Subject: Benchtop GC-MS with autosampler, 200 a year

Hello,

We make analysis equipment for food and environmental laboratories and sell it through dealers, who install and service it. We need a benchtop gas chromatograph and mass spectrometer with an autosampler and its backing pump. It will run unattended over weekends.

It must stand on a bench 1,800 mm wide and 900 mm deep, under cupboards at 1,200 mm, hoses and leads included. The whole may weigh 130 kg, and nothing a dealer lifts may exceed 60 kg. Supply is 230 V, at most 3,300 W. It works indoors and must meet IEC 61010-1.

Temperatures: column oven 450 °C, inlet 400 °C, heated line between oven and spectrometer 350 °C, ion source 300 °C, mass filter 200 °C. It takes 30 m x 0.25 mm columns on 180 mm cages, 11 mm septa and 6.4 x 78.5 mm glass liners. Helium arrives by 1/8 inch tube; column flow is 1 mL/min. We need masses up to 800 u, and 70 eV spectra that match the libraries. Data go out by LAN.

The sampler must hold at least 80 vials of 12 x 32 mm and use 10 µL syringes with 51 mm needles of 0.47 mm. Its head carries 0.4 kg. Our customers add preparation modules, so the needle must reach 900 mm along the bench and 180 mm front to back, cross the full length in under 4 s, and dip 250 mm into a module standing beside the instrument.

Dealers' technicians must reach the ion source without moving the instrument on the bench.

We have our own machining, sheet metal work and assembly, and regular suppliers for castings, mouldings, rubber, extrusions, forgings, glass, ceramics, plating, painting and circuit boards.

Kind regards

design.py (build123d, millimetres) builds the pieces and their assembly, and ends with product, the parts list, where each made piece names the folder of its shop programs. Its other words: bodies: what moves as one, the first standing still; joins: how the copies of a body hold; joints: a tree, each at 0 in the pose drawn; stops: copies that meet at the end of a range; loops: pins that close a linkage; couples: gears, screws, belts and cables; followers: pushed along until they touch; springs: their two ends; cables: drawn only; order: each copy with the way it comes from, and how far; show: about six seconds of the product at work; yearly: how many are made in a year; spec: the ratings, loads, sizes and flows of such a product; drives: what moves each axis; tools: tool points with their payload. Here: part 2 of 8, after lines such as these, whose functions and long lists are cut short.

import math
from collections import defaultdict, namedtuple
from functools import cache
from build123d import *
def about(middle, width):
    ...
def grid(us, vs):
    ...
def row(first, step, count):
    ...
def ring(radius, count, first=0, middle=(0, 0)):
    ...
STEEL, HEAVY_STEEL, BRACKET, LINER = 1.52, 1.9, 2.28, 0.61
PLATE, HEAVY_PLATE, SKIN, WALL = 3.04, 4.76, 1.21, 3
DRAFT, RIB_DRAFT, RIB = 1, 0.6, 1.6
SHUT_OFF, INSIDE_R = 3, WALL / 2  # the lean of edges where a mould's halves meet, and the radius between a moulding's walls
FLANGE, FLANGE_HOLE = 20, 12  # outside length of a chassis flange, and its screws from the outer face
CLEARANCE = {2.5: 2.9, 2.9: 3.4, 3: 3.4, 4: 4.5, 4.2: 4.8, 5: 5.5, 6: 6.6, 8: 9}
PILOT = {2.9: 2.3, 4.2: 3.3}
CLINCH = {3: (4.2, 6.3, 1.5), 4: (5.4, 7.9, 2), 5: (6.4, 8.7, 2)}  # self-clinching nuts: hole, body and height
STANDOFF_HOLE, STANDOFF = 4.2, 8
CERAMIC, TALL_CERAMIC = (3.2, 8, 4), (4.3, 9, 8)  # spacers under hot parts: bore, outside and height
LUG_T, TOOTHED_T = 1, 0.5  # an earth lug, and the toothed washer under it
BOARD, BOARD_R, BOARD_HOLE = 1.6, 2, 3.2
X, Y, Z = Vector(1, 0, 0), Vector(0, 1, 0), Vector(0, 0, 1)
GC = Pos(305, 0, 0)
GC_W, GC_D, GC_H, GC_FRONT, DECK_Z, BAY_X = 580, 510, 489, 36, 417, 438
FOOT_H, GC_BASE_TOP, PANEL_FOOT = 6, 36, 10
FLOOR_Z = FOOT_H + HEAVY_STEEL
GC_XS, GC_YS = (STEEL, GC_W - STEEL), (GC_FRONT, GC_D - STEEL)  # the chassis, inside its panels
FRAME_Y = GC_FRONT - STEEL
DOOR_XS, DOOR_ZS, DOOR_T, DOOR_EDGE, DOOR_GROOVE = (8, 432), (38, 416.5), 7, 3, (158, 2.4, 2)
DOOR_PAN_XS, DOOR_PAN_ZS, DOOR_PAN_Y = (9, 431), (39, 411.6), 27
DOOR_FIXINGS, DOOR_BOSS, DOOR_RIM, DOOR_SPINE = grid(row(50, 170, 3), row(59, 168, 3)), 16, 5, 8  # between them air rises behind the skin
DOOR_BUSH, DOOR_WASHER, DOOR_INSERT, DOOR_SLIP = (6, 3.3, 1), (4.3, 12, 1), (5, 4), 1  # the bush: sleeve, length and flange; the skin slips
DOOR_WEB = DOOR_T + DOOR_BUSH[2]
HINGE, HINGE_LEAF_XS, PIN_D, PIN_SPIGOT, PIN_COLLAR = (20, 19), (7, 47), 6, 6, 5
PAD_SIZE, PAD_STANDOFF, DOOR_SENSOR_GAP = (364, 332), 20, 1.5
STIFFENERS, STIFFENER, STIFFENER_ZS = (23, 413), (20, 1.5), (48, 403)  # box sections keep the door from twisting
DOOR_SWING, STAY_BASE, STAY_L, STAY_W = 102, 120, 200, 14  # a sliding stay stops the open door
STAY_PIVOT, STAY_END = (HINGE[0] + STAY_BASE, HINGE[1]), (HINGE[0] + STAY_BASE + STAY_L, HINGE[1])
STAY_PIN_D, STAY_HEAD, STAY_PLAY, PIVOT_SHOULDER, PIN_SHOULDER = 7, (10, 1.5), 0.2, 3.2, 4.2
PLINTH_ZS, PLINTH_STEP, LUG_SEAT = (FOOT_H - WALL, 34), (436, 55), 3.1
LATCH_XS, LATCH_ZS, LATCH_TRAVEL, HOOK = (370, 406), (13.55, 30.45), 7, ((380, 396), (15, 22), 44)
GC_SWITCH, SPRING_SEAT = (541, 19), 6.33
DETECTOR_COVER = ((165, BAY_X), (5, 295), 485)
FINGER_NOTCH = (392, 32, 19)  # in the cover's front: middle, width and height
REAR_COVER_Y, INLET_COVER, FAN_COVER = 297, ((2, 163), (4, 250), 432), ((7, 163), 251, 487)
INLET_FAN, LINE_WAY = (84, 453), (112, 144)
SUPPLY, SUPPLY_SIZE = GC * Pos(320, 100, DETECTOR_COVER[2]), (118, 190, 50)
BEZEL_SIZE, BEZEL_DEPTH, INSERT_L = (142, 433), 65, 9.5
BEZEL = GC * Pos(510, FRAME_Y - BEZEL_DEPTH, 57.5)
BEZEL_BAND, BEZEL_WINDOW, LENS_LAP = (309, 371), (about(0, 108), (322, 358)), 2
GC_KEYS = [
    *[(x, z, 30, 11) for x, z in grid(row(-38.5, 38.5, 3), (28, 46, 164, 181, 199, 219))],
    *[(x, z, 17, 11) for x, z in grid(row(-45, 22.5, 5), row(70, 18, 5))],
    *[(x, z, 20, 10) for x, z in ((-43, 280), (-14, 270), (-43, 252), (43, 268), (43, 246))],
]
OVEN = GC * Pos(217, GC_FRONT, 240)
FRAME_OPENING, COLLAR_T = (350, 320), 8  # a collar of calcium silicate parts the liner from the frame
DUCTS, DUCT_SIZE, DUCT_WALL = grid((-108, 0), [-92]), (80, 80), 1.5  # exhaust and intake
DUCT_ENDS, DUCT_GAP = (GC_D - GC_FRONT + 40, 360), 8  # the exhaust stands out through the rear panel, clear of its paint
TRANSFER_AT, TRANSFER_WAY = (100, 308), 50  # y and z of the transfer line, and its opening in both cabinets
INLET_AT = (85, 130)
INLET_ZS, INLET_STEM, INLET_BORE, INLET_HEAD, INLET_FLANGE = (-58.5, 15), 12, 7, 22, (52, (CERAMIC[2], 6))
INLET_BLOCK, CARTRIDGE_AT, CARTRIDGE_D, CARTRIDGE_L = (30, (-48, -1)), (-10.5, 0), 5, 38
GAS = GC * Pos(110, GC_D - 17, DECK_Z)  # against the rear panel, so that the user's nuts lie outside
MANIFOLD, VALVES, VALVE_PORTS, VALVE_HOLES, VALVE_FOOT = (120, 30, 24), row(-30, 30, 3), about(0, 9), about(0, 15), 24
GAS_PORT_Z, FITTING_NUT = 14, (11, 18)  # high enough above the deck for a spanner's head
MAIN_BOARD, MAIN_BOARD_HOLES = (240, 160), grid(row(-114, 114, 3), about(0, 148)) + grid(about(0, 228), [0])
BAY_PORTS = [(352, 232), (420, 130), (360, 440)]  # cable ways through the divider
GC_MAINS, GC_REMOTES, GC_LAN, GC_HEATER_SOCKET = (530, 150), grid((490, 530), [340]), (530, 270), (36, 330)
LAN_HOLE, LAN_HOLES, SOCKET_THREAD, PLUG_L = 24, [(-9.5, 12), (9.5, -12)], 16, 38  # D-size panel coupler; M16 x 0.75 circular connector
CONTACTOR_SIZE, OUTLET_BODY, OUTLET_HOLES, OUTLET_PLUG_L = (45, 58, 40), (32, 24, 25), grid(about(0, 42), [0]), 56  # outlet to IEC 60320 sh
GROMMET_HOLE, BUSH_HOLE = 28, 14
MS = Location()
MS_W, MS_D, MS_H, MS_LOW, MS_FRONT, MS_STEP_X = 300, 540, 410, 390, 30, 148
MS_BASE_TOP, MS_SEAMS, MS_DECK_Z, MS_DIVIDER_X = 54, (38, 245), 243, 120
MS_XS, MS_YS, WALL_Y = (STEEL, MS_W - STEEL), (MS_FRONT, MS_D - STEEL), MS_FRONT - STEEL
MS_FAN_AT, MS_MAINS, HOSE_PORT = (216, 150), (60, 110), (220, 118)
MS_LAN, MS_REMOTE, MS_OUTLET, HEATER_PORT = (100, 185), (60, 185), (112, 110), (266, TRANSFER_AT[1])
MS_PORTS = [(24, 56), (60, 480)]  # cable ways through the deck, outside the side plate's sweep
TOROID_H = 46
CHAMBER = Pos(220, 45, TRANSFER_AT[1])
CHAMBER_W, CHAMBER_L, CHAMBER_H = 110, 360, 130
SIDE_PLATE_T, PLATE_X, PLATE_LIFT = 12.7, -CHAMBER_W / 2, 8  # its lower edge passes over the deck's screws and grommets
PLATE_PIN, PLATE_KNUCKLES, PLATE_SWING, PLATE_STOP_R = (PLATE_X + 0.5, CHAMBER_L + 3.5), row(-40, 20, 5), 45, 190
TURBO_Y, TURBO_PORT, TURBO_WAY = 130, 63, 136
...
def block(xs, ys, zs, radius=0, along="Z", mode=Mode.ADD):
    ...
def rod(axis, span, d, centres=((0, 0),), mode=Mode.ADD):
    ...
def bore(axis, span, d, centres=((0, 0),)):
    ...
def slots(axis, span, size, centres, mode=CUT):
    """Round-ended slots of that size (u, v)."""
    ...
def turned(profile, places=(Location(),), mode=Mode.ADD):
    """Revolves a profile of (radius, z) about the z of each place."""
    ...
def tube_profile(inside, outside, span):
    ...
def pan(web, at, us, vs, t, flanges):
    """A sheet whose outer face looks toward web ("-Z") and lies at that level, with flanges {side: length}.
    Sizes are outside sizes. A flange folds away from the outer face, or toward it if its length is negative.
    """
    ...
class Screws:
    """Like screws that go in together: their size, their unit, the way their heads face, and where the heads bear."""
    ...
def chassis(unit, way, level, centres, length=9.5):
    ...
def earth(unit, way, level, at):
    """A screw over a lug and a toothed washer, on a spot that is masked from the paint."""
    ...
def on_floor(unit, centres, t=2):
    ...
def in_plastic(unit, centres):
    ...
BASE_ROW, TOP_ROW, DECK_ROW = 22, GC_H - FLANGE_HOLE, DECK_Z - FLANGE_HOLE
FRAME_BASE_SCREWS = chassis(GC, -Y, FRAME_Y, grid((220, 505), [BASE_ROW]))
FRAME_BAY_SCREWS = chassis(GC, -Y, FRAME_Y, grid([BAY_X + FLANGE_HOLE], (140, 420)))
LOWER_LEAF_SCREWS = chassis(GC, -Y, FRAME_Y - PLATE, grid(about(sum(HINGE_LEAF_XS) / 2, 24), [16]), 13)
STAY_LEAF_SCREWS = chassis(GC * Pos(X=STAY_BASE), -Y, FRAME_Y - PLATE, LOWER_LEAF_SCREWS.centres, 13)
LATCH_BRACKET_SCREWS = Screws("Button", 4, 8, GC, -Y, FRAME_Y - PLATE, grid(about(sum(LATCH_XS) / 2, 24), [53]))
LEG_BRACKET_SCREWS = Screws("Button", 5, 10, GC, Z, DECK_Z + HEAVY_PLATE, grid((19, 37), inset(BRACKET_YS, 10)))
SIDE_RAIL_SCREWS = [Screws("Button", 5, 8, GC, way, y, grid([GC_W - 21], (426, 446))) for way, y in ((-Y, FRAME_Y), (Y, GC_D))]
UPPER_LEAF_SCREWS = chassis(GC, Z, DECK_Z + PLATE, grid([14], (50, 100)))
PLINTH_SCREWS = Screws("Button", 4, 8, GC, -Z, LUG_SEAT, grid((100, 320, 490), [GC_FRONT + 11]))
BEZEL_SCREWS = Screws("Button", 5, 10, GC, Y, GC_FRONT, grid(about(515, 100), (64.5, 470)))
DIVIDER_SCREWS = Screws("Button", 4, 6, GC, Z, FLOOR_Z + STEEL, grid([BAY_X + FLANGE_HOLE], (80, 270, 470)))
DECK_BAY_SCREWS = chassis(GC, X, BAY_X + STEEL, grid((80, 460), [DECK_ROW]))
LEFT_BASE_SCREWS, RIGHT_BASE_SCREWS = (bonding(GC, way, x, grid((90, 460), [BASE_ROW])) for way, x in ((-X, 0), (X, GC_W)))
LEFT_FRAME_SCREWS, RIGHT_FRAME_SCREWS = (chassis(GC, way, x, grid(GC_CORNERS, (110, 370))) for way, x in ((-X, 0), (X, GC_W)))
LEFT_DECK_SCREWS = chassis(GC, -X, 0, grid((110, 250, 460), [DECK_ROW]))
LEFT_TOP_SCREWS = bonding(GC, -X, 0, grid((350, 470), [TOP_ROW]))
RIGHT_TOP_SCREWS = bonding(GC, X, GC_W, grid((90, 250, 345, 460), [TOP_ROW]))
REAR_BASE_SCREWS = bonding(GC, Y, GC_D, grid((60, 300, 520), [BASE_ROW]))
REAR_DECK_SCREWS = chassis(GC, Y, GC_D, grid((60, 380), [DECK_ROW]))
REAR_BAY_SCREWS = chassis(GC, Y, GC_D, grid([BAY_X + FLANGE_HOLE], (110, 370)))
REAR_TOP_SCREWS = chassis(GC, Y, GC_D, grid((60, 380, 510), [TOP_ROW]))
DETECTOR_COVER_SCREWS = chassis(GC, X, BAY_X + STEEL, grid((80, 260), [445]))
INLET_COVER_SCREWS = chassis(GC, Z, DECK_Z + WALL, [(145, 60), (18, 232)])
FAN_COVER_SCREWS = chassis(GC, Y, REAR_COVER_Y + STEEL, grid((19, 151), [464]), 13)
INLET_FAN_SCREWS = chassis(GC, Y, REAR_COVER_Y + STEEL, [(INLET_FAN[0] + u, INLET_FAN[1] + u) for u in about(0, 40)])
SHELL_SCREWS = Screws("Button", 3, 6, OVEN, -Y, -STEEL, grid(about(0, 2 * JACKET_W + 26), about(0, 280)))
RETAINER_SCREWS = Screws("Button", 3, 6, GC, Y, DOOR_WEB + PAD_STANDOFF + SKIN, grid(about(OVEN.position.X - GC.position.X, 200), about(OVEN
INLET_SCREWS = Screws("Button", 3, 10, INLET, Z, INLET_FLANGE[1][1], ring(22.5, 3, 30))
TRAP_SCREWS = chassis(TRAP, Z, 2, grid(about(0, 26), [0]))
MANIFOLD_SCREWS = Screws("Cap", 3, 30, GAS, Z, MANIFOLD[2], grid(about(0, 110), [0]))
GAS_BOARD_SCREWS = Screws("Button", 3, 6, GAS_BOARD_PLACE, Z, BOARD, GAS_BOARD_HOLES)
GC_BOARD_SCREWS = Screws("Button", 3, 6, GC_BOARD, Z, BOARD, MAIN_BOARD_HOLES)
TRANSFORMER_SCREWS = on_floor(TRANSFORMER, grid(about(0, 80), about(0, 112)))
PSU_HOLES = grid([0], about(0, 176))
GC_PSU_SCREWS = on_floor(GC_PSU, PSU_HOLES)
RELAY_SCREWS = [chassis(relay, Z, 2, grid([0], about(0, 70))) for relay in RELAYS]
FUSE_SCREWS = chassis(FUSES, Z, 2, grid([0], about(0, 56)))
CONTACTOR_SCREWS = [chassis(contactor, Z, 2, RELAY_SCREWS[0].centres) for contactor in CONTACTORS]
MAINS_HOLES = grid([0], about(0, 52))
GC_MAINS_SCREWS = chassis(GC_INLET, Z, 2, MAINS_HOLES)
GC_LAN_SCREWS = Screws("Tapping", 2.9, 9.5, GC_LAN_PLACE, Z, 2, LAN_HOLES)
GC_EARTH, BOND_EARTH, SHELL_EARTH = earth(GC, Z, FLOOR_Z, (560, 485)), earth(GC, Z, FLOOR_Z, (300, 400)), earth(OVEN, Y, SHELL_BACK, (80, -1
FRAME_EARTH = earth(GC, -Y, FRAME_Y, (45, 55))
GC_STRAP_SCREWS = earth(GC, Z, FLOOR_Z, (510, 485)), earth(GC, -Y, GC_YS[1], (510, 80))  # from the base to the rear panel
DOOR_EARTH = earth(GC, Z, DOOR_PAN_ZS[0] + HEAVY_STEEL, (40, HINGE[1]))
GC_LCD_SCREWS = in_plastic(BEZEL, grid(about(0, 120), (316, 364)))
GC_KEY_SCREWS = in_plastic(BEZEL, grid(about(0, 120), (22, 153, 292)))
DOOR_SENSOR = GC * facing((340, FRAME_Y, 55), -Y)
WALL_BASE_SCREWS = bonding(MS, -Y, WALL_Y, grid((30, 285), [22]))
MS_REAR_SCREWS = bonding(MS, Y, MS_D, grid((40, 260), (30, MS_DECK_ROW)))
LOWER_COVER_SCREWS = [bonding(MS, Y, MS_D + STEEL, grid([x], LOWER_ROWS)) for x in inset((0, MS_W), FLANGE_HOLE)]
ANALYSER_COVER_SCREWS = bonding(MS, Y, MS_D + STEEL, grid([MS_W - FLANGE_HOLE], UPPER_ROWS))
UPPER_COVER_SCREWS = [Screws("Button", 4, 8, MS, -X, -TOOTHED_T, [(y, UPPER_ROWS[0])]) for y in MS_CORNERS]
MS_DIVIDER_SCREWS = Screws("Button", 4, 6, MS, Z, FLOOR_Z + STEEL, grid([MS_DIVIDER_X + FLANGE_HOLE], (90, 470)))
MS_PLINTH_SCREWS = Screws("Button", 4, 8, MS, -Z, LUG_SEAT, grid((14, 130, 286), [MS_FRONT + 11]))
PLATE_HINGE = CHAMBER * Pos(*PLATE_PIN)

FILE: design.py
PLATE_STOP = PLATE_HINGE * Rot(Z=-PLATE_SWING) * Pos(PLATE_X - SIDE_PLATE_T - BUFFER_D / 2 - PLATE_PIN[0], -PLATE_STOP_R, -CHAMBER_H / 2)
VIEW_SCREWS = Screws("Button", 4, 10, CHAMBER, -Y, -PLATE, ring(32, 4, 45))
TURBO = CHAMBER * facing((0, TURBO_Y, -CHAMBER_H / 2), -Z)
TURBO_SCREWS = Screws("Cap", 8, 35, TURBO, Z, CLAW_H + CLAW_WASHER[2], ring(CLAW_R, 4, 45))
TRANSFER = CHAMBER * facing((CHAMBER_W / 2, ION_Y, 0), X)
TRANSFER_SCREWS = Screws("Cap", 4, 14, TRANSFER, Z, TRANSFER_FLANGE[1], ring(17.5, 3, 90))
SLEEVE_SCREW = Screws("Set", 3, 3, TRANSFER, Y, TRANSFER_CORE[0] / 2 + 3, [(0, 30)])
RADIATOR_SCREWS = Screws("Cap", 4, 20, CHAMBER, X, RADIATOR_X + RADIATOR_FOOT[0], grid([y for _, y in QUAD_PLUNGERS], about(0, 50)))
QUAD_STOP_SCREW = Screws("Cap", 3, 10, CHAMBER, Y, RADIATOR_YS[1] + CERAMIC[2], [(11, -11)])
QUAD_STOP = CHAMBER * facing((RADIATOR / 2, QUAD_Y - QUAD_PLAY - 2, 0), X)  # a ceramic screw keeps the mass filter off the source
QUAD_HEATER_SCREWS = Screws("Cap", 3, 8, CHAMBER, Z, RADIATOR / 2 + QUAD_HEATER[2], list(zip((10, -10), inset(QUAD_HEATER[1], 10))))
YOKE_SCREWS = Screws("Cap", 4, 8, CHAMBER, X, PLATE_X + PLATE, grid([ION_Y], about(0, 30)))
DETECTOR_SCREWS = Screws("Cap", 4, 8, CHAMBER, X, PLATE_X + 2, grid([DETECTOR_Y], (-30, 0)))  # the driver passes between horn and dynode
SOURCE = CHAMBER * facing((0, 0, 0), Y)
SOURCE_SCREWS = Screws("Cap", 3, 16, SOURCE, -Z, SOURCE_FLANGE[1][0], ring(17.5, 4, 45))
LENS_SCREWS = Screws("Cap", 2.5, 16, SOURCE, -X, 0.05 - LENS_D / 2 - LENS_BUSH[2] - LENS_LUG, LENS_LEADS)
STACK_SCREW = Screws("Set", 3, 6, SOURCE, X, LENS_BORE / 2 - 0.05 + 6, [(0, LENS_YS[1] - 1)])  # it locks the lens insulator
CERAMICS = [*INLET_SCREWS.ends(INLET_FLANGE[1][1]), *SOURCE_SCREWS.ends(RADIATOR_YS[0] - SOURCE_FLANGE[1][0]), *QUAD_STOP_SCREW.ends(CERAMIC[2])]
PORT_PLACES = {name: CHAMBER * facing((PLATE_X - SIDE_PLATE_T, y, z), -X) for name, (y, z) in {**FEEDTHROUGHS, "dynode": HV_PORT}.items()}
FILAMENT_SCREWS = Screws("Cap", 2.5, 12, SOURCE, -Z, SOURCE_YS[0] - 8, grid([0], about(0, 20)))
RF_BOARD_PLACE = CHAMBER * facing((PLATE_X - SIDE_PLATE_T - SPACER, 160, -8), -X)
RF_BOARD_SCREWS = Screws("Button", 3, 6, RF_BOARD_PLACE, Z, BOARD, RF_BOARD_HOLES)
MS_BOARD = facing((MS_DIVIDER_X + STEEL - STANDOFF, 250, 130), -X)
MS_BOARD_SCREWS = Screws("Button", 3, 6, MS_BOARD, Z, BOARD, MAIN_BOARD_HOLES)
MS_PSU, TURBO_DRIVER, TOROID, HV_SUPPLY = Pos(225, 420, FLOOR_Z), Pos(225, 250, FLOOR_Z), Pos(62, 440, FLOOR_Z), Pos(220, 485, MS_DECK_Z) * Rot(Z=90)
MS_PSU_SCREWS = on_floor(MS_PSU, PSU_HOLES)
TURBO_DRIVER_SCREWS = on_floor(TURBO_DRIVER, grid([0], about(0, 116)))
TOROID_SCREW = Screws("Cap", 4, 50, TOROID, Z, TOROID_H, [(0, 0)])
HV_SCREWS = chassis(HV_SUPPLY, Z, 2, grid([0], about(0, 116)))
MS_INLET = facing((MS_MAINS[0], MS_D, MS_MAINS[1]), Y)
MS_MAINS_SCREWS = chassis(MS_INLET, Z, 2, MAINS_HOLES)
MS_LAN_PLACE = facing((MS_LAN[0], MS_D, MS_LAN[1]), Y)
MS_LAN_SCREWS = Screws("Tapping", 2.9, 9.5, MS_LAN_PLACE, Z, 2, LAN_HOLES)
MS_EARTH = earth(MS, Z, FLOOR_Z, (24, 512))
MS_STRAP_SCREWS = earth(MS, Z, FLOOR_Z, (50, 512)), earth(MS, -Y, MS_YS[1], (32, 72))  # from the base to the rear panel
EARTH_SCREWS = [GC_EARTH, MS_EARTH, FRAME_EARTH, DOOR_EARTH, BOND_EARTH, SHELL_EARTH, *GC_STRAP_SCREWS, *MS_STRAP_SCREWS]
BONDING_SCREWS = [
    LEFT_BASE_SCREWS, RIGHT_BASE_SCREWS, REAR_BASE_SCREWS, LEFT_TOP_SCREWS, RIGHT_TOP_SCREWS,
    WALL_BASE_SCREWS, MS_REAR_SCREWS, *LOWER_COVER_SCREWS, ANALYSER_COVER_SCREWS, *UPPER_COVER_SCREWS,
]
TOOTHED_WASHERS = [(screws, place) for sets, lug in ((EARTH_SCREWS, LUG_T), (BONDING_SCREWS, 0)) for screws in sets for place in screws.ends(lug + TOOTHED_T)]
PUMP_OUTLET, HEATER_GLAND = (facing((x, MS_D, z), Y) for x, z in (MS_OUTLET, HEATER_PORT))
OUTLET_SCREWS = Screws("Tapping", 2.9, 9.5, PUMP_OUTLET, Z, 2, OUTLET_HOLES)
MS_FEET = [Pos(x, y, FOOT_H) for x, y in grid((32, MS_W - 32), (60, MS_D - 55))]
MS_DIVIDER_PORT = (400, 120)
MS_GROMMETS = [*[Pos(x, y, MS_DECK_Z - STEEL) for x, y in MS_PORTS], facing((MS_DIVIDER_X, *MS_DIVIDER_PORT), X), facing((HOSE_PORT[0], MS_YS[1], HOSE_PORT[1]), Y)]


def rail_holes(sweep, guide, every=1):
    count = int((sweep[1] - sweep[0] - 12) // guide.pitch) + 1
    return row((sum(sweep) - (count - 1) * guide.pitch) / 2, guide.pitch, count)[::every]


def beyond(sweep):
    return sweep[0] - BUFFER_D / 2, sweep[1] + BUFFER_D / 2


X_RAIL = BEAM * facing((sum(X_SWEEP) / 2, BEAM_WEB, X_RAIL_Z), Y)
Y_RAIL = HEAD * facing((Y_RAIL_X, sum(Y_SWEEP) / 2, ARM_WEB[0]), -Z, Y)
Z_RAIL = HEAD * facing((Z_RAIL_X, SPINE_FACE, sum(Z_SWEEP) / 2), -Y, Z)
PLUNGER_RAIL = SLIDE * facing((0, 0, sum(PLUNGER_SWEEP) / 2), -Y, Z)
X_DRIVE = BEAM * facing((X_MOTOR, X_BELT_Y, X_MOTOR_Z), Z, -X)
Y_DRIVE = HEAD * facing((Y_BELT_X, Y_MOTOR, Y_MOTOR_Z), Z, Y)
Z_DRIVE = HEAD * facing((Z_BELT_X, Z_MOTOR_Y, Z_MOTOR), Y, -Z)
DRIVES = [X_DRIVE, Y_DRIVE, Z_DRIVE]
IDLERS = [BEAM * Pos(X_IDLER, X_BELT_Y, X_BELT_Z), HEAD * facing((Y_BELT_X, Y_IDLER, Y_BELT_Z), -Z), HEAD * facing((Z_BELT_X, Z_BELT_Y, Z_IDLER), -Y)]
CLAMPS = [
    HEAD * facing((0, CARRIAGE_PLATE[1], X_BELT_Z - CLAMP_REACH), Y, -X),
    HEAD * facing((Y_BELT_X + BELT_OUT, sum(Y_BOSS) / 2, Y_BELT_Z - CLAMP_REACH), X, Y),
    HEAD * facing((Z_BELT_X + BELT_OUT, Z_BELT_Y - CLAMP_REACH, sum(Z_BOSS) / 2), X, -Z),
]
HOME_SENSORS = [
    BEAM * facing((X_HOME - CARRIAGE_W / 2 + 4, BEAM_WEB, X_FLAG_Z), Y, -X),
    HEAD * facing((Y_BELT_X, Y_BOSS[0] + 3, ARM_WEB[0]), -Z, -Y),
    HEAD * facing((Z_BELT_X, SPINE_FACE, Z_SADDLE_Z[1] - 3), -Y, Z),
    SLIDE * facing((GUIDE_RODS[1], 0, PLUNGER_CARRIAGE[2][0] + 3), -Y, -Z),
]
CONTACT_SENSOR = SLIDE * facing((GUIDE_RODS[0], 0, GUIDE_BLOCK_Z[1] + 6), -Y, Z)  # it sees the rod after 2 of travel, with the needle still inside the foot
X_BUFFERS, Y_BUFFERS = grid(beyond(X_SWEEP), [X_BUFFER_Z]), grid([Y_RAIL_X], beyond(Y_SWEEP))
Z_BUFFERS, PLUNGER_BUFFERS = grid([Z_RAIL_X], beyond(Z_SWEEP)), grid([0], beyond(PLUNGER_SWEEP))
BUFFERS = [
    *[BEAM * facing((x, BEAM_WEB, z), Y) for x, z in X_BUFFERS],
    *[HEAD * facing((x, y, ARM_WEB[0]), -Z) for x, y in Y_BUFFERS],
    *[HEAD * facing((x, SPINE_FACE, z), -Y) for x, z in Z_BUFFERS],
    *[SLIDE * facing((x, 0, z), -Y) for x, z in PLUNGER_BUFFERS],
]
PLUNGER_DRIVE = SLIDE * facing((0, SCREW_Y, PLUNGER_MOTOR_Z), -Z)
CONTROL_BOARD, CONTROL_HOLES = (220, 52), grid(row(-104, 104, 3), about(0, 42))
CONTROLLER = BEAM * facing((620, BEAM_SIDE + STEEL - STANDOFF, 42), -Y)

PULLEY_SCREWS = [Screws("Set", 3, 5, drive, Y, 7, [(0, PULLEY_SEAT + 3.5)]) for drive in DRIVES]
CLAMP_SCREWS = [Screws("Button", 3, 8, clamp, Z, BRACKET, grid(CLAMP_HOLES, [0])) for clamp in CLAMPS]
SENSOR_SCREWS = [Screws("Button", 3, 5, sensor, Z, 2, [(7, 0)]) for sensor in (*HOME_SENSORS, CONTACT_SENSOR)]
IDLER_SCREWS = [Screws("Button", 5, length, idler, Z, IDLER_HUB / 2, [(0, 0)]) for idler, length in zip(IDLERS, (30, 25, 16))]
X_RAIL_SCREWS = Screws("Cap", 3, 10, BEAM, Y, BEAM_WEB + MGN15.seat, grid(rail_holes(X_SWEEP, MGN15, 2), [X_RAIL_Z]))
X_BLOCK_SCREWS = Screws("Cap", 3, 10, HEAD, Y, CARRIAGE_PLATE[1], [(x + u, X_RAIL_Z + v) for x in X_BLOCKS for u, v in MGN15.holes])
X_MOTOR_SCREWS = Screws("Button", 3, 6, X_DRIVE, Z, BRACKET, MOTOR_HOLES)
X_BRACKET_SCREWS = [Screws("Cap", 4, 8, BEAM, Y, BEAM_WEB + BRACKET, grid(about(x, 26), [X_BRACKET_SCREWS_Z])) for x in (X_MOTOR, X_IDLER)]
CAP_SCREWS = [Screws("Countersunk", 4, 12, BEAM, way, level, BEAM_PORTS) for way, level in ((-X, -PLATE), (X, BEAM_LENGTH + PLATE))]
BACK_SCREWS = Screws("Button", 3, 8, BEAM, Y, BEAM_SIDE + STEEL, grid(row(40, 224, 6), [6.5]))
CONTROLLER_SCREWS = Screws("Button", 3, 6, CONTROLLER, Z, BOARD, CONTROL_HOLES)
SADDLE_SCREWS = Screws("Cap", 4, 14, HEAD, Z, SADDLE_Z[1], grid(about(0, 76), (RISER[0] + 5, RISER[1] - 5)))
Y_RAIL_SCREWS = Screws("Cap", 3, 8, HEAD, -Z, ARM_WEB[0] - MGN12.seat, grid([Y_RAIL_X], rail_holes(Y_SWEEP, MGN12, 2)))
Y_BLOCK_SCREWS = Screws("Cap", 3, 16, HEAD, -Z, SADDLE_Z[0] + 7.5, [(Y_RAIL_X + v, y + u) for y in Y_BLOCKS for u, v in MGN12.holes])
Y_MOTOR_SCREWS = Screws("Button", 3, 6, Y_DRIVE, Z, BRACKET, MOTOR_HOLES)
ARM_END_SCREWS = Screws("Button", 4, 10, HEAD, Y, ARM_Y[1] + BRACKET, ARM_PORTS)
TAIL_SCREWS = [Screws("Button", 3, 6, HEAD, way, x, grid((335, 366), [107])) for way, x in zip((-X, X), TAIL[0])]
HEAD_BOARD_PLACE = HEAD * facing((0, TAIL[1][1] - 11, HEAD_BOARD_Z), -Y)
HEAD_BOARD_SCREWS = Screws("Tapping", 2.9, 9.5, HEAD_BOARD_PLACE, Z, BOARD, HEAD_BOARD_HOLES)
SPINE_SCREWS = Screws("Countersunk", 4, 16, HEAD, -Y, SPINE_FACE, ARM_PORTS)
Z_RAIL_SCREWS = Screws("Cap", 3, 8, HEAD, -Y, SPINE_FACE - MGN9.seat, grid([Z_RAIL_X], rail_holes(Z_SWEEP, MGN9, 2)))
Z_BLOCK_SCREWS = Screws("Cap", 3, 6, HEAD, -Y, Z_SADDLE_Y[1] - 3, [(Z_RAIL_X + v, z + u) for z in Z_BLOCKS for u, v in MGN9.holes])
Z_MOTOR_SCREWS = Screws("Cap", 3, 30, Z_DRIVE, Z, TOWER_Y[1] + WASHER_T - Z_MOTOR_Y, MOTOR_HOLES)
TOWER_SCREWS = [Screws("Button", 3, 4, HEAD, way, x, grid([-22], row(10, 190, 3))) for way, x in zip((-X, X), about(0, TOWER_W))]
TOWER_CAP_SCREWS = Screws("Countersunk", 3, 8, HEAD, Z, TOWER_Z[1] + PLATE, grid(about(Z_BELT_X, 16), [-19]))
ANCHOR_SCREW = Screws("Cap", 3, 30, HEAD, -Y, TOWER_Y[1] - 30, [REEL_ANCHOR])
SLIDE_SCREWS = Screws("Button", 3, 8, SLIDE, -Y, 0, grid((Z_RAIL_X, 10), (Z_SADDLE_Z[0] + 5, Z_SADDLE_Z[1] - 5)))
PLUNGER_RAIL_SCREWS = Screws("Cap", 3, 6, SLIDE, -Y, -MGN9.seat, grid([0], rail_holes(PLUNGER_SWEEP, MGN9)))
PLUNGER_BLOCK_SCREWS = Screws("Cap", 3, 16, SLIDE, -Y, -MGN9.height - 13, [(v, PLUNGER_BLOCK + u) for u, v in MGN9.holes])
LEAD_NUT_SCREWS = Screws("Cap", 2.5, 8, SLIDE, Z, PLUNGER_CARRIAGE[2][1] + 3, grid(about(0, 16), [SCREW_Y]))
PLUNGER_MOTOR_SCREWS = Screws("Cap", 2.5, 5, PLUNGER_DRIVE, Z, STEEL, SMALL_MOTOR_HOLES)
PLUNGER_BRACKET_SCREWS = Screws("Button", 3, 6, SLIDE, Y, SLIDE_WALL, grid(about(0, 18), [PLUNGER_MOTOR_Z + 16]))
BUTTON_SCREW = Screws("Set", 3, 3, SLIDE, -Y, NEEDLE_Y - BUTTON_D / 2 - 3, [(0, BUTTON_TOP - 2)])
KEEPER_SCREWS = Screws("Countersunk", 3, 6, SLIDE, -Y, -PLATE, grid([0], HOLDER_MAGNETS))
KEEPERS = KEEPER_SCREWS.ends(PLATE)
LATCH_SCREWS = Screws("Button", 3, 6, SLIDE, -Y, -HOLDER_DEPTH - SKIN, grid(about(0, 14), [BARREL_Z[1] - 14]))
GUIDE_BLOCKS = [SLIDE * Pos(x, 0, GUIDE_BLOCK_Z[0]) for x in GUIDE_RODS]
GUIDE_BLOCK_SCREWS = [Screws("Button", 3, 10, place, Y, SLIDE_WALL, grid([0], (7, 23))) for place in GUIDE_BLOCKS]
REEL_SCREW = Screws("Button", 3, 25, SLIDE, -Y, -REEL_W, [REEL_AT])
SLIDE_BOARD_PLACE = SLIDE * facing((SLIDE_BOARD_AT[0], -SLIDE_BOARD_SPACER, SLIDE_BOARD_AT[1]), -Y)
SLIDE_BOARD_SCREWS = Screws("Cap", 2.5, 8, SLIDE_BOARD_PLACE, Z, BOARD, SLIDE_BOARD_HOLES)
SERIAL, BEAM_REMOTE = (BEAM * facing((x, BEAM_SIDE + STEEL, z), Y) for x, z in (BACK_SERIAL, BACK_REMOTE))
SERIAL_SCREWS = Screws("Tapping", 2.9, 9.5, SERIAL, Z, 1, SERIAL_HOLES)
UMBILICAL_SOCKETS = [BEAM * facing((BACK_SOCKET[0], BEAM_SIDE + STEEL, BACK_SOCKET[1]), Y), HEAD * Pos(*TAIL_SOCKET, TAIL[2][1])]
HANGER_PLACES = [BEAM * Pos(X=x) for x in (*TRAY_HANGERS, WASH_HANGER)]
HANGER_SCREWS = [Screws("Cap", 5, 16, place, -Z, -HANGER_HEAD, grid([0], EARS)) for place in HANGER_PLACES]
LEGS = [Pos(GC.position.X + x, BEAM.position.Y, BEAM.position.Z) for x in inset(GC_XS, -LEG_T / 2)]
LEG_SCREWS = [Screws("Cap", 5, 16, place, -Z, -HANGER_HEAD, grid([0], EARS)) for place in LEGS]
LEG_BOLT_SCREWS = [Screws("Cap", 6, 25, place, way, way.X * (LEG_T / 2 + LEG_WASHER[2]), LEG_BOLTS) for place, way in zip(LEGS, (-X, X))]
SHELF_SCREWS = Screws("Countersunk", 3, 8, TRAY, Z, 0, grid(about(0, TRAY_HANGERS[1] - TRAY_HANGERS[0]), about(20, 200)))
TRAY_PIN_SCREWS = Screws("Cap", 3, 4, TRAY, Z, 0, TRAY_PINS)
WASH_SCREWS = Screws("Cap", 4, 16, WASH, -X, -WASH_SIZE[0] / 2 - HANGER_T, grid(about(0, 32), [HANGER_ARM / 2]))
CRADLE_SCREWS = Screws("Button", 4, 8, BEAM, -X, -PLATE - BRACKET, grid([54], (20, 66)))
TERMINAL_SCREWS = Screws("Tapping", 2.9, 13, TERMINAL, Y, TERMINAL_SIZE[1] + BRACKET, grid(about(0, 95), (14, TERMINAL_SIZE[2] - 9)))
TERMINAL_LCD_SCREWS = in_plastic(TERMINAL, grid(about(0, 82), about(88, 30)))
TERMINAL_KEY_SCREWS = in_plastic(TERMINAL, [(-28, 25), (28, 25), (-46.5, 50), (46.5, 50)])
KNOB = TERMINAL * facing((0, 0, KNOB_Z), -Y)
KNOB_SCREW = Screws("Set", 3, 16, KNOB, -Y, -KNOB_FLAT - 16, [(0, 4.5)])

# Sheets with self-clinching nuts: the screws, and how far under their heads the nuts sit
CLINCHED = {
    "GC base-1": [
        (DIVIDER_SCREWS, STEEL + HEAVY_STEEL), (TRANSFORMER_SCREWS, 2 + HEAVY_STEEL), (GC_PSU_SCREWS, 2 + HEAVY_STEEL), (PLINTH_SCREWS, FLOOR_Z - LUG_SEAT),
        *[(screw, LUG_T + TOOTHED_T + HEAVY_STEEL) for screw in (GC_EARTH, BOND_EARTH, GC_STRAP_SCREWS[0])],
    ],
    "MS base-1": [
        (MS_DIVIDER_SCREWS, STEEL + HEAVY_STEEL), (MS_PSU_SCREWS, 2 + HEAVY_STEEL), (TURBO_DRIVER_SCREWS, 2 + HEAVY_STEEL),
        (TOROID_SCREW, TOROID_H + HEAVY_STEEL), (MS_PLINTH_SCREWS, FLOOR_Z - LUG_SEAT),
        *[(screw, LUG_T + TOOTHED_T + HEAVY_STEEL) for screw in (MS_EARTH, MS_STRAP_SCREWS[0])],
    ],
    "GC rear panel-1": [(GC_STRAP_SCREWS[1], LUG_T + TOOTHED_T + STEEL)],
    "MS front wall-1": [(UPPER_COVER_SCREWS[0], TOOTHED_T + 2 * STEEL)],
    "MS rear panel-1": [(UPPER_COVER_SCREWS[1], TOOTHED_T + 2 * STEEL), (MS_STRAP_SCREWS[1], LUG_T + TOOTHED_T + STEEL)],
    "GC deck-1": [(INLET_SCREWS, INLET_FLANGE[1][1] + STEEL), (MANIFOLD_SCREWS, MANIFOLD[2] + STEEL), (LEG_BRACKET_SCREWS, HEAVY_PLATE + STEEL)],
    "Oven shell-1": [(SHELL_SCREWS, 2 * STEEL), (SHELL_EARTH, LUG_T + TOOTHED_T + STEEL)],
    "Oven frame-1": [(FRAME_EARTH, LUG_T + TOOTHED_T + STEEL), (LATCH_BRACKET_SCREWS, PLATE + STEEL)],
    "Door pan-1": [(DOOR_EARTH, LUG_T + TOOTHED_T + HEAVY_STEEL)],
    "Plunger bracket-1": [(PLUNGER_BRACKET_SCREWS, SLIDE_WALL + STEEL)],
    "Left end cap-1": [(CRADLE_SCREWS, BRACKET + PLATE)],
    "Tray shelf-1": [(TRAY_PIN_SCREWS, BRACKET)],
}
CLINCH_NUTS = {d: [(screws, place) for sets in CLINCHED.values() for screws, depth in sets if screws.d == d for place in screws.ends(depth, -1)] for d in CLINCH}
LEAD_BUSHES = [HEAD * facing((*ARM_CABLE_HOLE, ARM_WEB[0]), -Z), SLIDE * facing((SLIDE_CABLE_HOLE[0], 0, SLIDE_CABLE_HOLE[1]), -Y)]
STANDOFF_SETS = [CONTROLLER_SCREWS, GC_BOARD_SCREWS, GAS_BOARD_SCREWS, MS_BOARD_SCREWS]
REMOTE_SOCKETS = [BEAM_REMOTE, *[GC * facing((x, GC_D, z), Y) for x, z in GC_REMOTES], facing((MS_REMOTE[0], MS_D, MS_REMOTE[1]), Y)]


# ==== Pieces


@cache
def make_screw(kind, d, length):
    head_d, head_h = {"Cap": (1.5 * d + (1 if d > 2.5 else 0.75), d), "Button": (1.9 * d, 0.55 * d), "Countersunk": (2.24 * d, 0), "Set": (d, 0), "Tapping": (1.9 * d, 0.83 * d)}[kind]
    r, rim = d / 2, head_d / 2
    top = {
        "Cap": [(0.9 * rim, head_h), (rim, 0.9 * head_h), (rim, 0), (r, 0)],
        "Button": [(0.4 * rim, head_h), (0.9 * rim, 0.4 * head_h), (rim, 0.15 * head_h), (rim, 0), (r, 0)],
        "Countersunk": [(rim, 0), (r, r - rim)],
        "Set": [(r, 0)],
        "Tapping": [(0.65 * rim, head_h), (rim, 0.55 * head_h), (rim, 0), (r, 0)],
    }[kind]
    tip = [(r, 0.8 * d - length), (0.1 * d, -length)] if kind == "Tapping" else [(r, 0.12 * d - length), (0.38 * d, -length)]
    with BuildPart() as screw:
        turned([(0, head_h), *top, *tip, (0, -length)])
        prism("Z", (head_h - 0.4 * d, head_h), ring((0.28 if kind == "Set" else 0.36) * d, 6), mode=CUT)
    return screw.part


@cache
def make_ring(inside, outside, height, below=0):
    """Washers, standoffs, magnets, sleeves and coil springs."""
    with BuildPart() as part:
        turned(tube_profile(inside, outside, (-below, height)))
    return part.part


@cache
def make_lock_nut(d, flats, height):
    with BuildPart() as nut:
        prism("Z", (0, height - 1.5), ring(flats / math.sqrt(3), 6))
        rod("Z", (0, height), flats - 0.8)
        bore("Z", (0, height), d)
    return nut.part


@cache
def make_clinch_nut(d):
    hole, body, height = CLINCH[d]
    with BuildPart() as nut:
        turned([(d / 2, -0.9), (hole / 2, -0.9), (hole / 2, 0), (body / 2, 0), (body / 2, height), (d / 2, height)])
    return nut.part


@cache
def make_gland():
    with BuildPart() as gland:
        turned([(0, -8), (6, -8), (6, 5.5), (8.35, 5.5), (8.35, 16), (6, 22), (0, 22)])
        prism("Z", (0, 3.5), ring(8.65, 6))
        bore("Z", (-8, 22), 6.5)
    return gland.part


@cache
def make_o_ring(inside, cord):
    with BuildPart() as seal:
        Torus((inside + cord) / 2, cord / 2)
    return seal.part


def bare_board(size, holes):
    with BuildPart() as board:
        block(about(0, size[0]), about(0, size[1]), (0, BOARD), BOARD_R)
        bore("Z", (0, BOARD), BOARD_HOLE, holes)
    return board.part


# ---- Chromatograph: chassis and covers


def vents(axis, span, us, vs, size=(4, 30)):
    slots(axis, span, size, grid(us, vs))


def end_wall(web, y, xs, top, flange_zs):
    """A front or rear wall, with a flange at each side for the panels."""
    pan(web, y, xs, (FOOT_H, top), STEEL, {"-X": FLANGE, "+X": FLANGE})
    for edge in ((xs[0], xs[0] + 2 * STEEL), (xs[1] - 2 * STEEL, xs[1])):
        for zs in ((0, flange_zs[0]), (flange_zs[1], top)):
            block(edge, about(y, 2 * FLANGE), zs, mode=CUT)


def shelf(z, xs, ys, sides):
    """A deck with its flanges down; its corners are notched for the end walls' flanges."""
    pan("+Z", z, xs, ys, STEEL, dict.fromkeys(sides, FLANGE))
    for edge in ((xs[0], xs[0] + 2 * STEEL), (xs[1] - 2 * STEEL, xs[1])):
        for end in ys:
            block(edge, about(end, 2 * FLANGE + 4), (z - FLANGE, z), mode=CUT)


def make_gc_base():
    with BuildPart() as base:
        pan("-Z", FOOT_H, GC_XS, GC_YS, HEAVY_STEEL, dict.fromkeys(("-X", "+X", "-Y", "+Y"), GC_BASE_TOP - FOOT_H))
        for screws in (FRAME_BASE_SCREWS, LOWER_LEAF_SCREWS, STAY_LEAF_SCREWS, LEFT_BASE_SCREWS, RIGHT_BASE_SCREWS, REAR_BASE_SCREWS):
            screws.tap(GC)
        for screws, _ in CLINCHED["GC base-1"]:
            screws.clinch(GC)
        bore("Y", about(GC_FRONT, 6), BUSH_HOLE, [(GC_SWITCH[0], BASE_ROW)])
    return base.part


@cache
def make_foot(d, height):
    with BuildPart() as foot:
        turned([(0, 0), (d / 2, 0), (0.42 * d, -height), (0, -height)])
    return foot.part


def make_oven_frame():
    ys, (x, _, z) = (FRAME_Y, GC_FRONT), (GC.inverse() * OVEN).position
    with BuildPart() as frame:
        end_wall("-Y", FRAME_Y, GC_XS, GC_H, (GC_BASE_TOP + 2, DECK_Z - FLANGE - 2))
        block((0, BAY_X), ys, (DECK_Z - STEEL, GC_H), mode=CUT)
        block(about(x, FRAME_OPENING[0]), ys, about(z, FRAME_OPENING[1]), 4, "Y", CUT)
        for screws in (FRAME_BASE_SCREWS, FRAME_BAY_SCREWS, LOWER_LEAF_SCREWS, STAY_LEAF_SCREWS, BEZEL_SCREWS, SHELL_SCREWS, SIDE_RAIL_SCREWS[0]):
            screws.clear(GC)
        for screws in (LEFT_FRAME_SCREWS, RIGHT_FRAME_SCREWS):
            screws.tap()
        for screws in (FRAME_EARTH, LATCH_BRACKET_SCREWS):
            screws.clinch()
        bore("Y", ys, BUSH_HOLE, [(GC_SWITCH[0], BASE_ROW)])
        bore("Y", ys, 8.2, [(DOOR_SENSOR.position.X - GC.position.X, DOOR_SENSOR.position.Z)])
        slots("Y", ys, (50, 40), [(510, 345)])
    return frame.part


def make_divider():
    xs = (BAY_X, BAY_X + FLANGE)
    with BuildPart() as divider:
        pan("-X", BAY_X, GC_YS, (FLOOR_Z, GC_H), STEEL, dict.fromkeys(("-Y", "+Y", "-Z"), FLANGE))
        for y in GC_YS:
            block(xs, about(y, 12), (0, GC_BASE_TOP + 2), mode=CUT)
            block(xs, about(y, 4 * STEEL), (GC_H - FLANGE - 15, GC_H), mode=CUT)
        for screws in (DIVIDER_SCREWS, DECK_BAY_SCREWS, DETECTOR_COVER_SCREWS):
            screws.clear()
        for screws in (FRAME_BAY_SCREWS, REAR_BAY_SCREWS, FUSE_SCREWS, CONTACTOR_SCREWS[0], *RELAY_SCREWS):
            screws.tap(GC)
        GC_BOARD_SCREWS.hole(STANDOFF_HOLE, GC, more=STANDOFF)
        bore("X", (BAY_X, BAY_X + STEEL), GROMMET_HOLE, BAY_PORTS)
    return divider.part


def make_gc_deck():
    zs = (DECK_Z - STEEL, DECK_Z)
    with BuildPart() as deck:
        shelf(DECK_Z, (STEEL, BAY_X), (FRAME_Y, GC_YS[1]), ("-X", "+X", "+Y"))
        for screws in (DECK_BAY_SCREWS, LEFT_DECK_SCREWS, REAR_DECK_SCREWS, UPPER_LEAF_SCREWS, INLET_COVER_SCREWS, TRAP_SCREWS):
            screws.tap(GC)
        for screws, _ in CLINCHED["GC deck-1"]:
            screws.clinch(GC)
        GAS_BOARD_SCREWS.hole(STANDOFF_HOLE, GC, more=STANDOFF)
        bore("Z", zs, INLET_BLOCK[0] + 4, [INLET_AT])
    return deck.part


def make_gc_left_panel():
    xs = (0, STEEL)
    with BuildPart() as panel:
        prism("X", xs, [(FRAME_Y, PANEL_FOOT, 2), (GC_D, PANEL_FOOT, 2), (GC_D, GC_H, 2), (LEG_YS[1] + 2, GC_H, 2), (LEG_YS[1] + 2, DECK_Z, 2), (FRAME_Y, DECK_Z, 2)])
        for screws in (LEFT_BASE_SCREWS, LEFT_FRAME_SCREWS, LEFT_DECK_SCREWS, LEFT_TOP_SCREWS):
            screws.clear()
        bore("X", xs, TRANSFER_WAY, [TRANSFER_AT])
        slots("X", xs, (26, 18), [(423, 453)])
    return panel.part


def make_gc_right_panel():
    xs = (GC_W - STEEL, GC_W)
    with BuildPart() as panel:
        block(xs, (FRAME_Y, GC_D), (PANEL_FOOT, GC_H), 2, "X")
        for screws in (RIGHT_BASE_SCREWS, RIGHT_FRAME_SCREWS, RIGHT_TOP_SCREWS):
            screws.clear()
        block(xs, inset(LEG_YS, -2), (DECK_Z, GC_H + 2), 2, "X", CUT)  # it comes off past the sampler's leg
        vents("X", xs, row(86, 12, 32), (75, 385))
    return panel.part


def make_gc_rear_panel():
    ys, (x, _, z), (u, v) = (GC_YS[1], GC_D), (GC.inverse() * OVEN).position, DUCTS[0]
    with BuildPart() as panel:
        end_wall("+Y", GC_D, GC_XS, GC_H, (GC_BASE_TOP + 2, DECK_Z - FLANGE - 2))
        for screws in (REAR_BASE_SCREWS, REAR_DECK_SCREWS, REAR_BAY_SCREWS, REAR_TOP_SCREWS, SIDE_RAIL_SCREWS[1]):
            screws.clear()
        for screws in (LEFT_FRAME_SCREWS, RIGHT_FRAME_SCREWS, GC_MAINS_SCREWS, GC_LAN_SCREWS):
            screws.tap(GC)
        block(about(x + u, DUCT_SIZE[0] + 2 * DUCT_GAP), ys, about(z + v, DUCT_SIZE[1] + 2 * DUCT_GAP), DUCT_GAP, "Y", CUT)
        vents("Y", ys, row(x - 144, 12, 25), row(267, 42, 3))
        vents("Y", ys, row(x + 48, 12, 13), row(75, 42, 4))  # the oven's intake draws here, away from the exhaust
        block(about(GC_MAINS[0], 31), ys, about(GC_MAINS[1], 41), 1, "Y", CUT)
        GC_STRAP_SCREWS[1].clinch()
        bore("Y", ys, LAN_HOLE, [GC_LAN])
        bore("Y", ys, SOCKET_THREAD + 0.2, [GC_HEATER_SOCKET, *GC_REMOTES])
        bore("Y", ys, 12, [(GAS.position.X - GC.position.X + x, DECK_Z + GAS_PORT_Z) for x in VALVES])  # the fittings of gas supply, split vent and purge vent stand through
    return panel.part


def make_leg_bracket():
    (front, rear), web = BRACKET_YS, (STEEL, STEEL + HEAVY_PLATE)
    with BuildPart() as bracket:
        pan("-X", STEEL, BRACKET_YS, (DECK_Z, BRACKET_TOP), HEAVY_PLATE, {"-Z": BRACKET_REACH})
        prism("X", web, [(LEG_YS[0], DECK_Z + 2 * HEAVY_PLATE + 1), (front + 1, DECK_Z + 2 * HEAVY_PLATE + 1), (rear, BRACKET_TOP), (LEG_YS[1], BRACKET_TOP), (LEG_YS[1], MOUNT_TOP, 4), (LEG_YS[0], MOUNT_TOP, 4)])
        LEG_BRACKET_SCREWS.clear()
        LEG_BOLT_SCREWS[0].tap(GC)
    return bracket.part


def make_side_rail():
    with BuildPart() as rail:
        pan("+X", GC_XS[1], GC_YS, (DECK_Z, RAIL_TOP), HEAVY_PLATE, {"-Y": 30, "+Y": 30})
        block((GC_XS[1] - HEAVY_PLATE, GC_XS[1]), LEG_YS, (DECK_Z + 4, MOUNT_TOP), 4, "X")
        for screws in (*SIDE_RAIL_SCREWS, LEG_BOLT_SCREWS[1]):
            screws.tap(GC)
    return rail.part


def make_rear_cover():
    with BuildPart() as cover:
        pan("+Z", GC_H, (STEEL, BAY_X), (REAR_COVER_Y, GC_YS[1]), STEEL, {"-X": FLANGE, "+X": FLANGE, "+Y": FLANGE, "-Y": GC_H - DECK_Z})
        for screws in (LEFT_TOP_SCREWS, REAR_TOP_SCREWS):
            screws.tap()
        for screws in (FAN_COVER_SCREWS, INLET_FAN_SCREWS):
            screws.clear()
        bore("Y", about(REAR_COVER_Y, 4), 46, [INLET_FAN])
        slots("Y", about(REAR_COVER_Y, 4), (24, 30), [(128, DECK_Z)])  # gas lines and heater lead
        block((0, STEEL + HEAVY_PLATE + 1), (REAR_COVER_Y, LEG_YS[1] + 4), (DECK_Z, GC_H), mode=CUT)  # round the sampler's bracket
        vents("Z", (GC_H - STEEL, GC_H), row(40, 12, 31), [460])
    return cover.part


def make_bay_cover():
    with BuildPart() as cover:
        pan("+Z", GC_H, (BAY_X + STEEL, GC_XS[1]), GC_YS, STEEL, dict.fromkeys(("-X", "+X", "+Y"), FLANGE))
        block((GC_XS[1] - HEAVY_PLATE - 1, GC_W), inset(LEG_YS, -2), (DECK_Z, GC_H), mode=CUT)  # round the side rail's lug
        for screws in (RIGHT_TOP_SCREWS, REAR_TOP_SCREWS):
            screws.tap()
    return cover.part


def make_detector_cover():
    xs, ys, top = DETECTOR_COVER
    front = (DECK_Z + 4, top - 2.5 * STEEL)
    with BuildPart() as cover:
        pan("+Z", top, xs, ys, STEEL, {"-X": top - DECK_Z, "+X": top - DECK_Z, "-Y": top - front[0], "+Y": FLANGE})
        block((xs[0] + 0.2, xs[1] - 0.2), (ys[0], ys[0] + STEEL), front)  # ears that close the front corners
        slots("Y", (ys[0], ys[0] + STEEL), (FINGER_NOTCH[1], 2 * FINGER_NOTCH[2]), [(FINGER_NOTCH[0], front[0])])
        DETECTOR_COVER_SCREWS.tap()
    return cover.part


def inlet_cover_skin(wall=0):
    xs, ys, top = INLET_COVER
    with BuildPart() as skin:
        drafted("Z", (DECK_Z, top - wall), oblong(inset(xs, wall), inset(ys, wall), 5 - wall))
        fillet(skin.faces().sort_by(Axis.Z)[-1].edges(), 3.5 - wall)
        if wall:
            turned([(0, DECK_Z), (7, DECK_Z), (7.3, top), (0, top)], [Pos(*at) for at in INLET_COVER_SCREWS.centres], CUT)
        else:
            turned([(0, DECK_Z + WALL), (4.6, DECK_Z + WALL), (4.9, top), (0, top)], [Pos(*at) for at in INLET_COVER_SCREWS.centres], CUT)
    return skin.part


def inlet_cover_notch():
    _, (_, rear), top = INLET_COVER
    return shut_offs("Z", (DECK_Z, top - WALL - 0.5), oblong(LINE_WAY, about(rear, 10)))


def make_inlet_cover():
    with BuildPart() as cover:
        add(inlet_cover_skin())
        add(inlet_cover_skin(WALL), mode=CUT)
        add(inlet_cover_notch(), mode=CUT)
        INLET_COVER_SCREWS.clear()
        bore("Z", (DECK_Z, INLET_COVER[2]), 64, [INLET_AT])
    return cover.part


def fan_cover_skin(wall=0):
    xs, front, top = FAN_COVER
    toe = DECK_Z + (REAR_COVER_Y - front) * math.tan(math.radians(SHUT_OFF))  # the open underside rises toward the front
    face = [(front + wall, toe - wall), (front + wall, INLET_COVER[2] + 6 - wall / 4, 10 - wall), (front + 27 + 0.7 * wall, top + 6), (REAR_COVER_Y, top + 6), (REAR_COVER_Y, DECK_Z - wall)]
    with BuildPart() as skin:
        drafted("Y", (REAR_COVER_Y, front), oblong(inset(xs, wall), (DECK_Z - 8, top - wall), 0 if wall else 4))
        prism("X", xs, face, mode=Mode.INTERSECT)
        if wall:
            round_corners(skin, Y, -Z)
    return skin.part


def fan_cover_vents():
    return shut_offs("Y", (REAR_COVER_Y, REAR_COVER_Y - 13), *[oblong(about(x, 4.5), about(FAN_COVER[2], 10)) for x in row(30, 9, 13)])


def make_fan_cover():
    front = FAN_COVER[1]
    with BuildPart() as cover:
        add(fan_cover_skin())
        add(fan_cover_skin(WALL), mode=CUT)
        FAN_COVER_SCREWS.bosses(STEEL, 36, sunk=7)
        add(fan_cover_skin(), mode=Mode.INTERSECT)
        block(LINE_WAY, (front, front + WALL), (DECK_Z, INLET_COVER[2] - WALL), mode=CUT)
        add(fan_cover_vents(), mode=CUT)
    return cover.part


@cache
def make_axial_fan(side, depth, holes):
    with BuildPart() as fan:
        block(about(0, side), about(0, side), (0, depth), 4)
        bore("Z", (0, depth), side - 4)
        rod("Z", (0, depth), 0.4 * side)
        with PolarLocations(side / 3, 7), Locations(Pos(Z=depth / 2) * Rot(X=40)):
            Box(side / 3 - 2, depth, 1.2)
        bore("Z", (0, depth), PILOT[4.2], grid(about(0, holes), about(0, holes)))
    return fan.part


def make_sampler_supply():
    width, length, height = SUPPLY_SIZE
    with BuildPart() as supply:
        block(about(0, width), (0, length), (2, height), 2, "Y")
        rod("Z", (0, 2), 12, grid(about(0, width - 24), (14, length - 14)))
        block(about(0, width - 4), (0, 1), (4, height - 2), 1, "Y", CUT)
        block((-2, 32), (1, 5), (9, 19), 1.5, "Y", CUT)
        rod("Y", (-5, 1), 13, [(15, 38)])
        rod("Y", (-0.5, 1), 5, [(-36, 38), (42, 27)])
        vents("Z", (height - 1, height), row(-40, 8, 11), (60, 130), (3, 44))
    return supply.part


# ---- Chromatograph: plinth, keypad and door


def plinth_lugs(rim, screws, forked=True):
    """Lugs that carry the bottom wall on under the base."""
    for x, y in screws.centres:
        drafted("Y", (rim, y + 7), oblong(about(x, 18), (PLINTH_ZS[0], FOOT_H)), angle=RIB_DRAFT)
        if forked:
            drafted("Y", (y + 7, y - 2.6), oblong(about(x, CLEARANCE[4] + 0.2), (0, 2 * FOOT_H)), mode=CUT)


def gc_plinth_skin(wall=0):
    (low, top), (step, high), (left, right), edge = inset(PLINTH_ZS, wall), PLINTH_STEP, inset((0, GC_W), wall), 0 if wall else 4
    with BuildPart() as skin:
        drafted("Y", (FRAME_Y, wall), [(left, low, edge), (right, low, edge), (right, high - wall, edge), (step + wall, high - wall, edge), (step + wall, top), (left, top, edge)])
    return skin.part


def gc_plinth_notches():  # for the door's hinge, its stay and the latch's hook
    zs = about(PLINTH_ZS[1], 12)
    with BuildPart() as notches:
        add(shut_offs("Y", (FRAME_Y, 9), *[oblong([x + shift for x in inset(HINGE_LEAF_XS, -2.2)], zs) for shift in (0, STAY_BASE)]))
        add(shut_offs("Y", (FRAME_Y, HOOK[1][0] - 0.4), oblong(inset(HOOK[0], -1.5), zs)))
    return notches.part


def gc_plinth_moulding():
    top, (left, right), rib = PLINTH_ZS[1], LATCH_XS, 3.65 + RIB / 2
    with BuildPart() as room:
        add(gc_plinth_skin(WALL))
        round_corners(room, Y)
        block((left - rib, right + rib), (WALL, FRAME_Y), PLINTH_ZS)  # the latch fills its bay to the corners
        add(gc_plinth_skin(WALL), mode=Mode.INTERSECT)
        drafted("Y", (0, FRAME_Y), *[oblong(about(x, RIB + 0.7), (0, top)) for x in (left - rib, right + rib)], mode=CUT, angle=RIB_DRAFT)  # the latch's guide
    with BuildPart() as plinth:
        add(gc_plinth_skin())
        add(room.part, mode=CUT)
        plinth_lugs(FRAME_Y, PLINTH_SCREWS, forked=False)
        add(gc_plinth_notches(), mode=CUT)
        block(inset(LATCH_XS, -0.4), (0, WALL), (LATCH_ZS[0] - LATCH_TRAVEL, LATCH_ZS[1]), mode=CUT)
        bore("Y", (0, WALL), 12.3, [GC_SWITCH])
    return plinth.part


def make_gc_plinth():
    with BuildPart() as plinth:
        add(gc_plinth_moulding())
        bore("Z", (0, FOOT_H), CLEARANCE[4], PLINTH_SCREWS.centres)  # closed holes, since the latch pulls at the plinth
    return plinth.part


def make_door_latch():
    (left, right), (hook_xs, (front, rear), tip) = LATCH_XS, HOOK
    with BuildPart() as latch:
        block((left - 3, right + 3), (WALL + 0.3, FRAME_Y - 0.3), LATCH_ZS)
        block(LATCH_XS, (0, WALL + 1), LATCH_ZS)
        block((left + 4, right - 4), (0, 9), (LATCH_ZS[0] + 5, LATCH_ZS[1] - WALL), 3, "Y", CUT)  # finger recess
        prism("X", hook_xs, [(front, LATCH_ZS[1]), (rear, LATCH_ZS[1]), (rear, tip), (rear - 1, tip), (front, tip - 6)])
        bore("Z", (LATCH_ZS[0], LATCH_ZS[1] - WALL), 7.6, [(sum(LATCH_XS) / 2, HINGE[1])])
    return latch.part


def make_latch_bracket():
    (left, right), (front, rear), _ = HOOK
    with BuildPart() as bracket:
        pan("-Z", PLINTH_ZS[1], about(sum(LATCH_XS) / 2, 38), (9, FRAME_Y), PLATE, {"+Y": 27})
        block((left - 1, right + 1), (front - 0.2, rear + 0.5), about(PLINTH_ZS[1], 8), 0.5, mode=CUT)  # the hook bears here, not on the plinth
        LATCH_BRACKET_SCREWS.clear()
    return bracket.part


def make_latch_spring():
    return make_ring(5.6, 6.8, LATCH_ZS[1] - WALL - SPRING_SEAT)


@cache
def make_mains_switch():
    with BuildPart() as switch:
        slots("Z", (0, 2), (30, 15), [(0, 0)], Mode.ADD)
        slots("Z", (2, 3.5), (23, 9), [(0, 0)], Mode.ADD)
        rod("Z", (-9, 0), 12)
        rod("Z", (-17, -9), 10)
    return switch.part


def bezel_form(wall):
    width, height = BEZEL_SIZE
    with BuildPart() as form:
        drafted("Y", (BEZEL_DEPTH, wall), oblong(inset(about(0, width), wall), inset((0, height), wall), 6 - wall))
        fillet(form.faces().sort_by(Axis.Y)[0].edges(), 4 - wall)
    return form.part


def display_band(play):
    """The layer of the bezel's skin that the window takes; it wraps round both sides."""
    with BuildPart() as band:
        drafted("Y", (-1, BEZEL_DEPTH - 8 - play), oblong(about(0, 2 * BEZEL_SIZE[0]), inset(BEZEL_BAND, play)))
        add(bezel_form(0), mode=Mode.INTERSECT)
        add(bezel_form(PANE), mode=CUT)
    return band.part


def bezel_skin():
    with BuildPart() as skin:
        add(bezel_form(0))
        add(display_band(0), mode=CUT)
    return skin.part


def make_bezel():
    with BuildPart() as bezel:
        add(bezel_skin())
        add(bezel_form(WALL), mode=CUT)
        BEZEL_SCREWS.bosses(STEEL, STEEL + BEZEL_DEPTH - WALL + 1, BEZEL)
        prism("Y", (0, WALL), oblong(*BEZEL_WINDOW, 2), mode=CUT)
        key_holes(GC_KEYS)
        for screws in (GC_LCD_SCREWS, GC_KEY_SCREWS):
            screws.bosses(BOARD, 10.5)
    return bezel.part


def round_display(lap):
    return oblong(*[inset(span, -lap) for span in BEZEL_WINDOW], 2 + lap)


def make_display_window():
    with BuildPart() as window:
        add(display_band(0.2))
        prism("Y", (0, PANE), round_display(LENS_LAP + 0.3), mode=CUT)
    return window.part


def make_display_lens():
    with BuildPart() as lens:
        prism("Y", (0, PANE), round_display(LENS_LAP))
    return lens.part


def make_gc_keys():
    return key_mat(about(0, 110), (17, 292), GC_KEYS)


@cache
def make_switch_plate(xs, zs, screws):
    with BuildPart() as plate:
        switch_plate(xs, zs, screws)
    return plate.part


def make_door_panel():
    (x, width, depth), back, (insert, length) = DOOR_GROOVE, (WALL, DOOR_T), DOOR_INSERT
    with BuildPart() as panel:
        block(DOOR_XS, (0, DOOR_T), DOOR_ZS, 4, "Y")
        fillet(panel.faces().sort_by(Axis.Y)[0].edges(), DOOR_EDGE)
        block(about(x, width), (0, depth), DOOR_ZS, mode=CUT)
        for xs in ((DOOR_XS[0] + DOOR_RIM, x - DOOR_SPINE / 2), (x + DOOR_SPINE / 2, DOOR_XS[1] - DOOR_RIM)):
            block(xs, back, DOOR_ZS, mode=CUT)  # the air gap, open above and below
        rod("Y", back, DOOR_BOSS, DOOR_FIXINGS)
        bore("Y", (DOOR_T - length - 0.5, DOOR_T), insert, DOOR_FIXINGS)
    return panel.part


@cache
def make_door_bush():
    sleeve, length, flange = DOOR_BUSH
    with BuildPart() as bush:
        rod("Z", (0, flange), DOOR_WASHER[1])
        rod("Z", (0, length), sleeve)
        bore("Z", (0, length), DOOR_WASHER[0])
    return bush.part


def stay_reach(swing):
    """How far from the hinge the stay's pin lies along the door."""
    angle = math.radians(swing)
    return STAY_BASE * math.cos(angle) + math.sqrt(STAY_L**2 - (STAY_BASE * math.sin(angle)) ** 2)


def make_door_pan():
    (left, right), (front, rear), _ = HOOK
    sill, stop, width = about(DOOR_PAN_ZS[0], 6), HINGE[0] + stay_reach(DOOR_SWING) - STAY_PIN_D / 2, STAY_PIN_D + STAY_PLAY
    web, close, (middle, above) = (DOOR_WEB, DOOR_WEB + HEAVY_STEEL), DOOR_BUSH[0] + 0.4, DOOR_FIXINGS[4:6]
    wide = close + 2 * DOOR_SLIP
    with BuildPart() as door:
        pan("-Y", DOOR_WEB, DOOR_PAN_XS, DOOR_PAN_ZS, HEAVY_STEEL, dict.fromkeys(("-X", "+X", "-Z", "+Z"), DOOR_PAN_Y - DOOR_WEB))
        bore("Y", web, close, [middle])  # the skin is located here, and slips at all its other screws
        slots("Y", web, (close, wide), [above])
        bore("Y", web, wide, [at for at in DOOR_FIXINGS if at not in (middle, above)])
        bore("Z", DOOR_PAN_ZS, PIN_D + 0.2, [HINGE])
        block((left - 1, right + 1), (front - 0.5, rear + 0.3), sill, 1, mode=CUT)
        block((stop, STAY_END[0] + width / 2), about(HINGE[1], width), sill, width / 2, mode=CUT)
        bore("Z", sill, STAY_HEAD[0] + 0.5, [STAY_END])  # the shut door drops over the pin's head
        RETAINER_SCREWS.hole(STANDOFF_HOLE, more=PAD_STANDOFF)
        DOOR_EARTH.clinch()
    return door.part


@cache
def make_door_stiffener():
    side, wall = STIFFENER
    with BuildPart() as stiffener:
        block(about(0, side), about(0, side), STIFFENER_ZS, 2 * wall)
        block(about(0, side - 2 * wall), about(0, side - 2 * wall), STIFFENER_ZS, wall, mode=CUT)
    return stiffener.part


def make_stay_link():
    with BuildPart() as link:
        slots("Z", (0, PLATE), (STAY_L + STAY_W, STAY_W), [(STAY_L / 2, 0)], Mode.ADD)
        bore("Z", (0, PLATE), STAY_PIN_D + 0.1)
        bore("Z", (0, PLATE), PIN_SPIGOT, [(STAY_L, 0)])
    return link.part
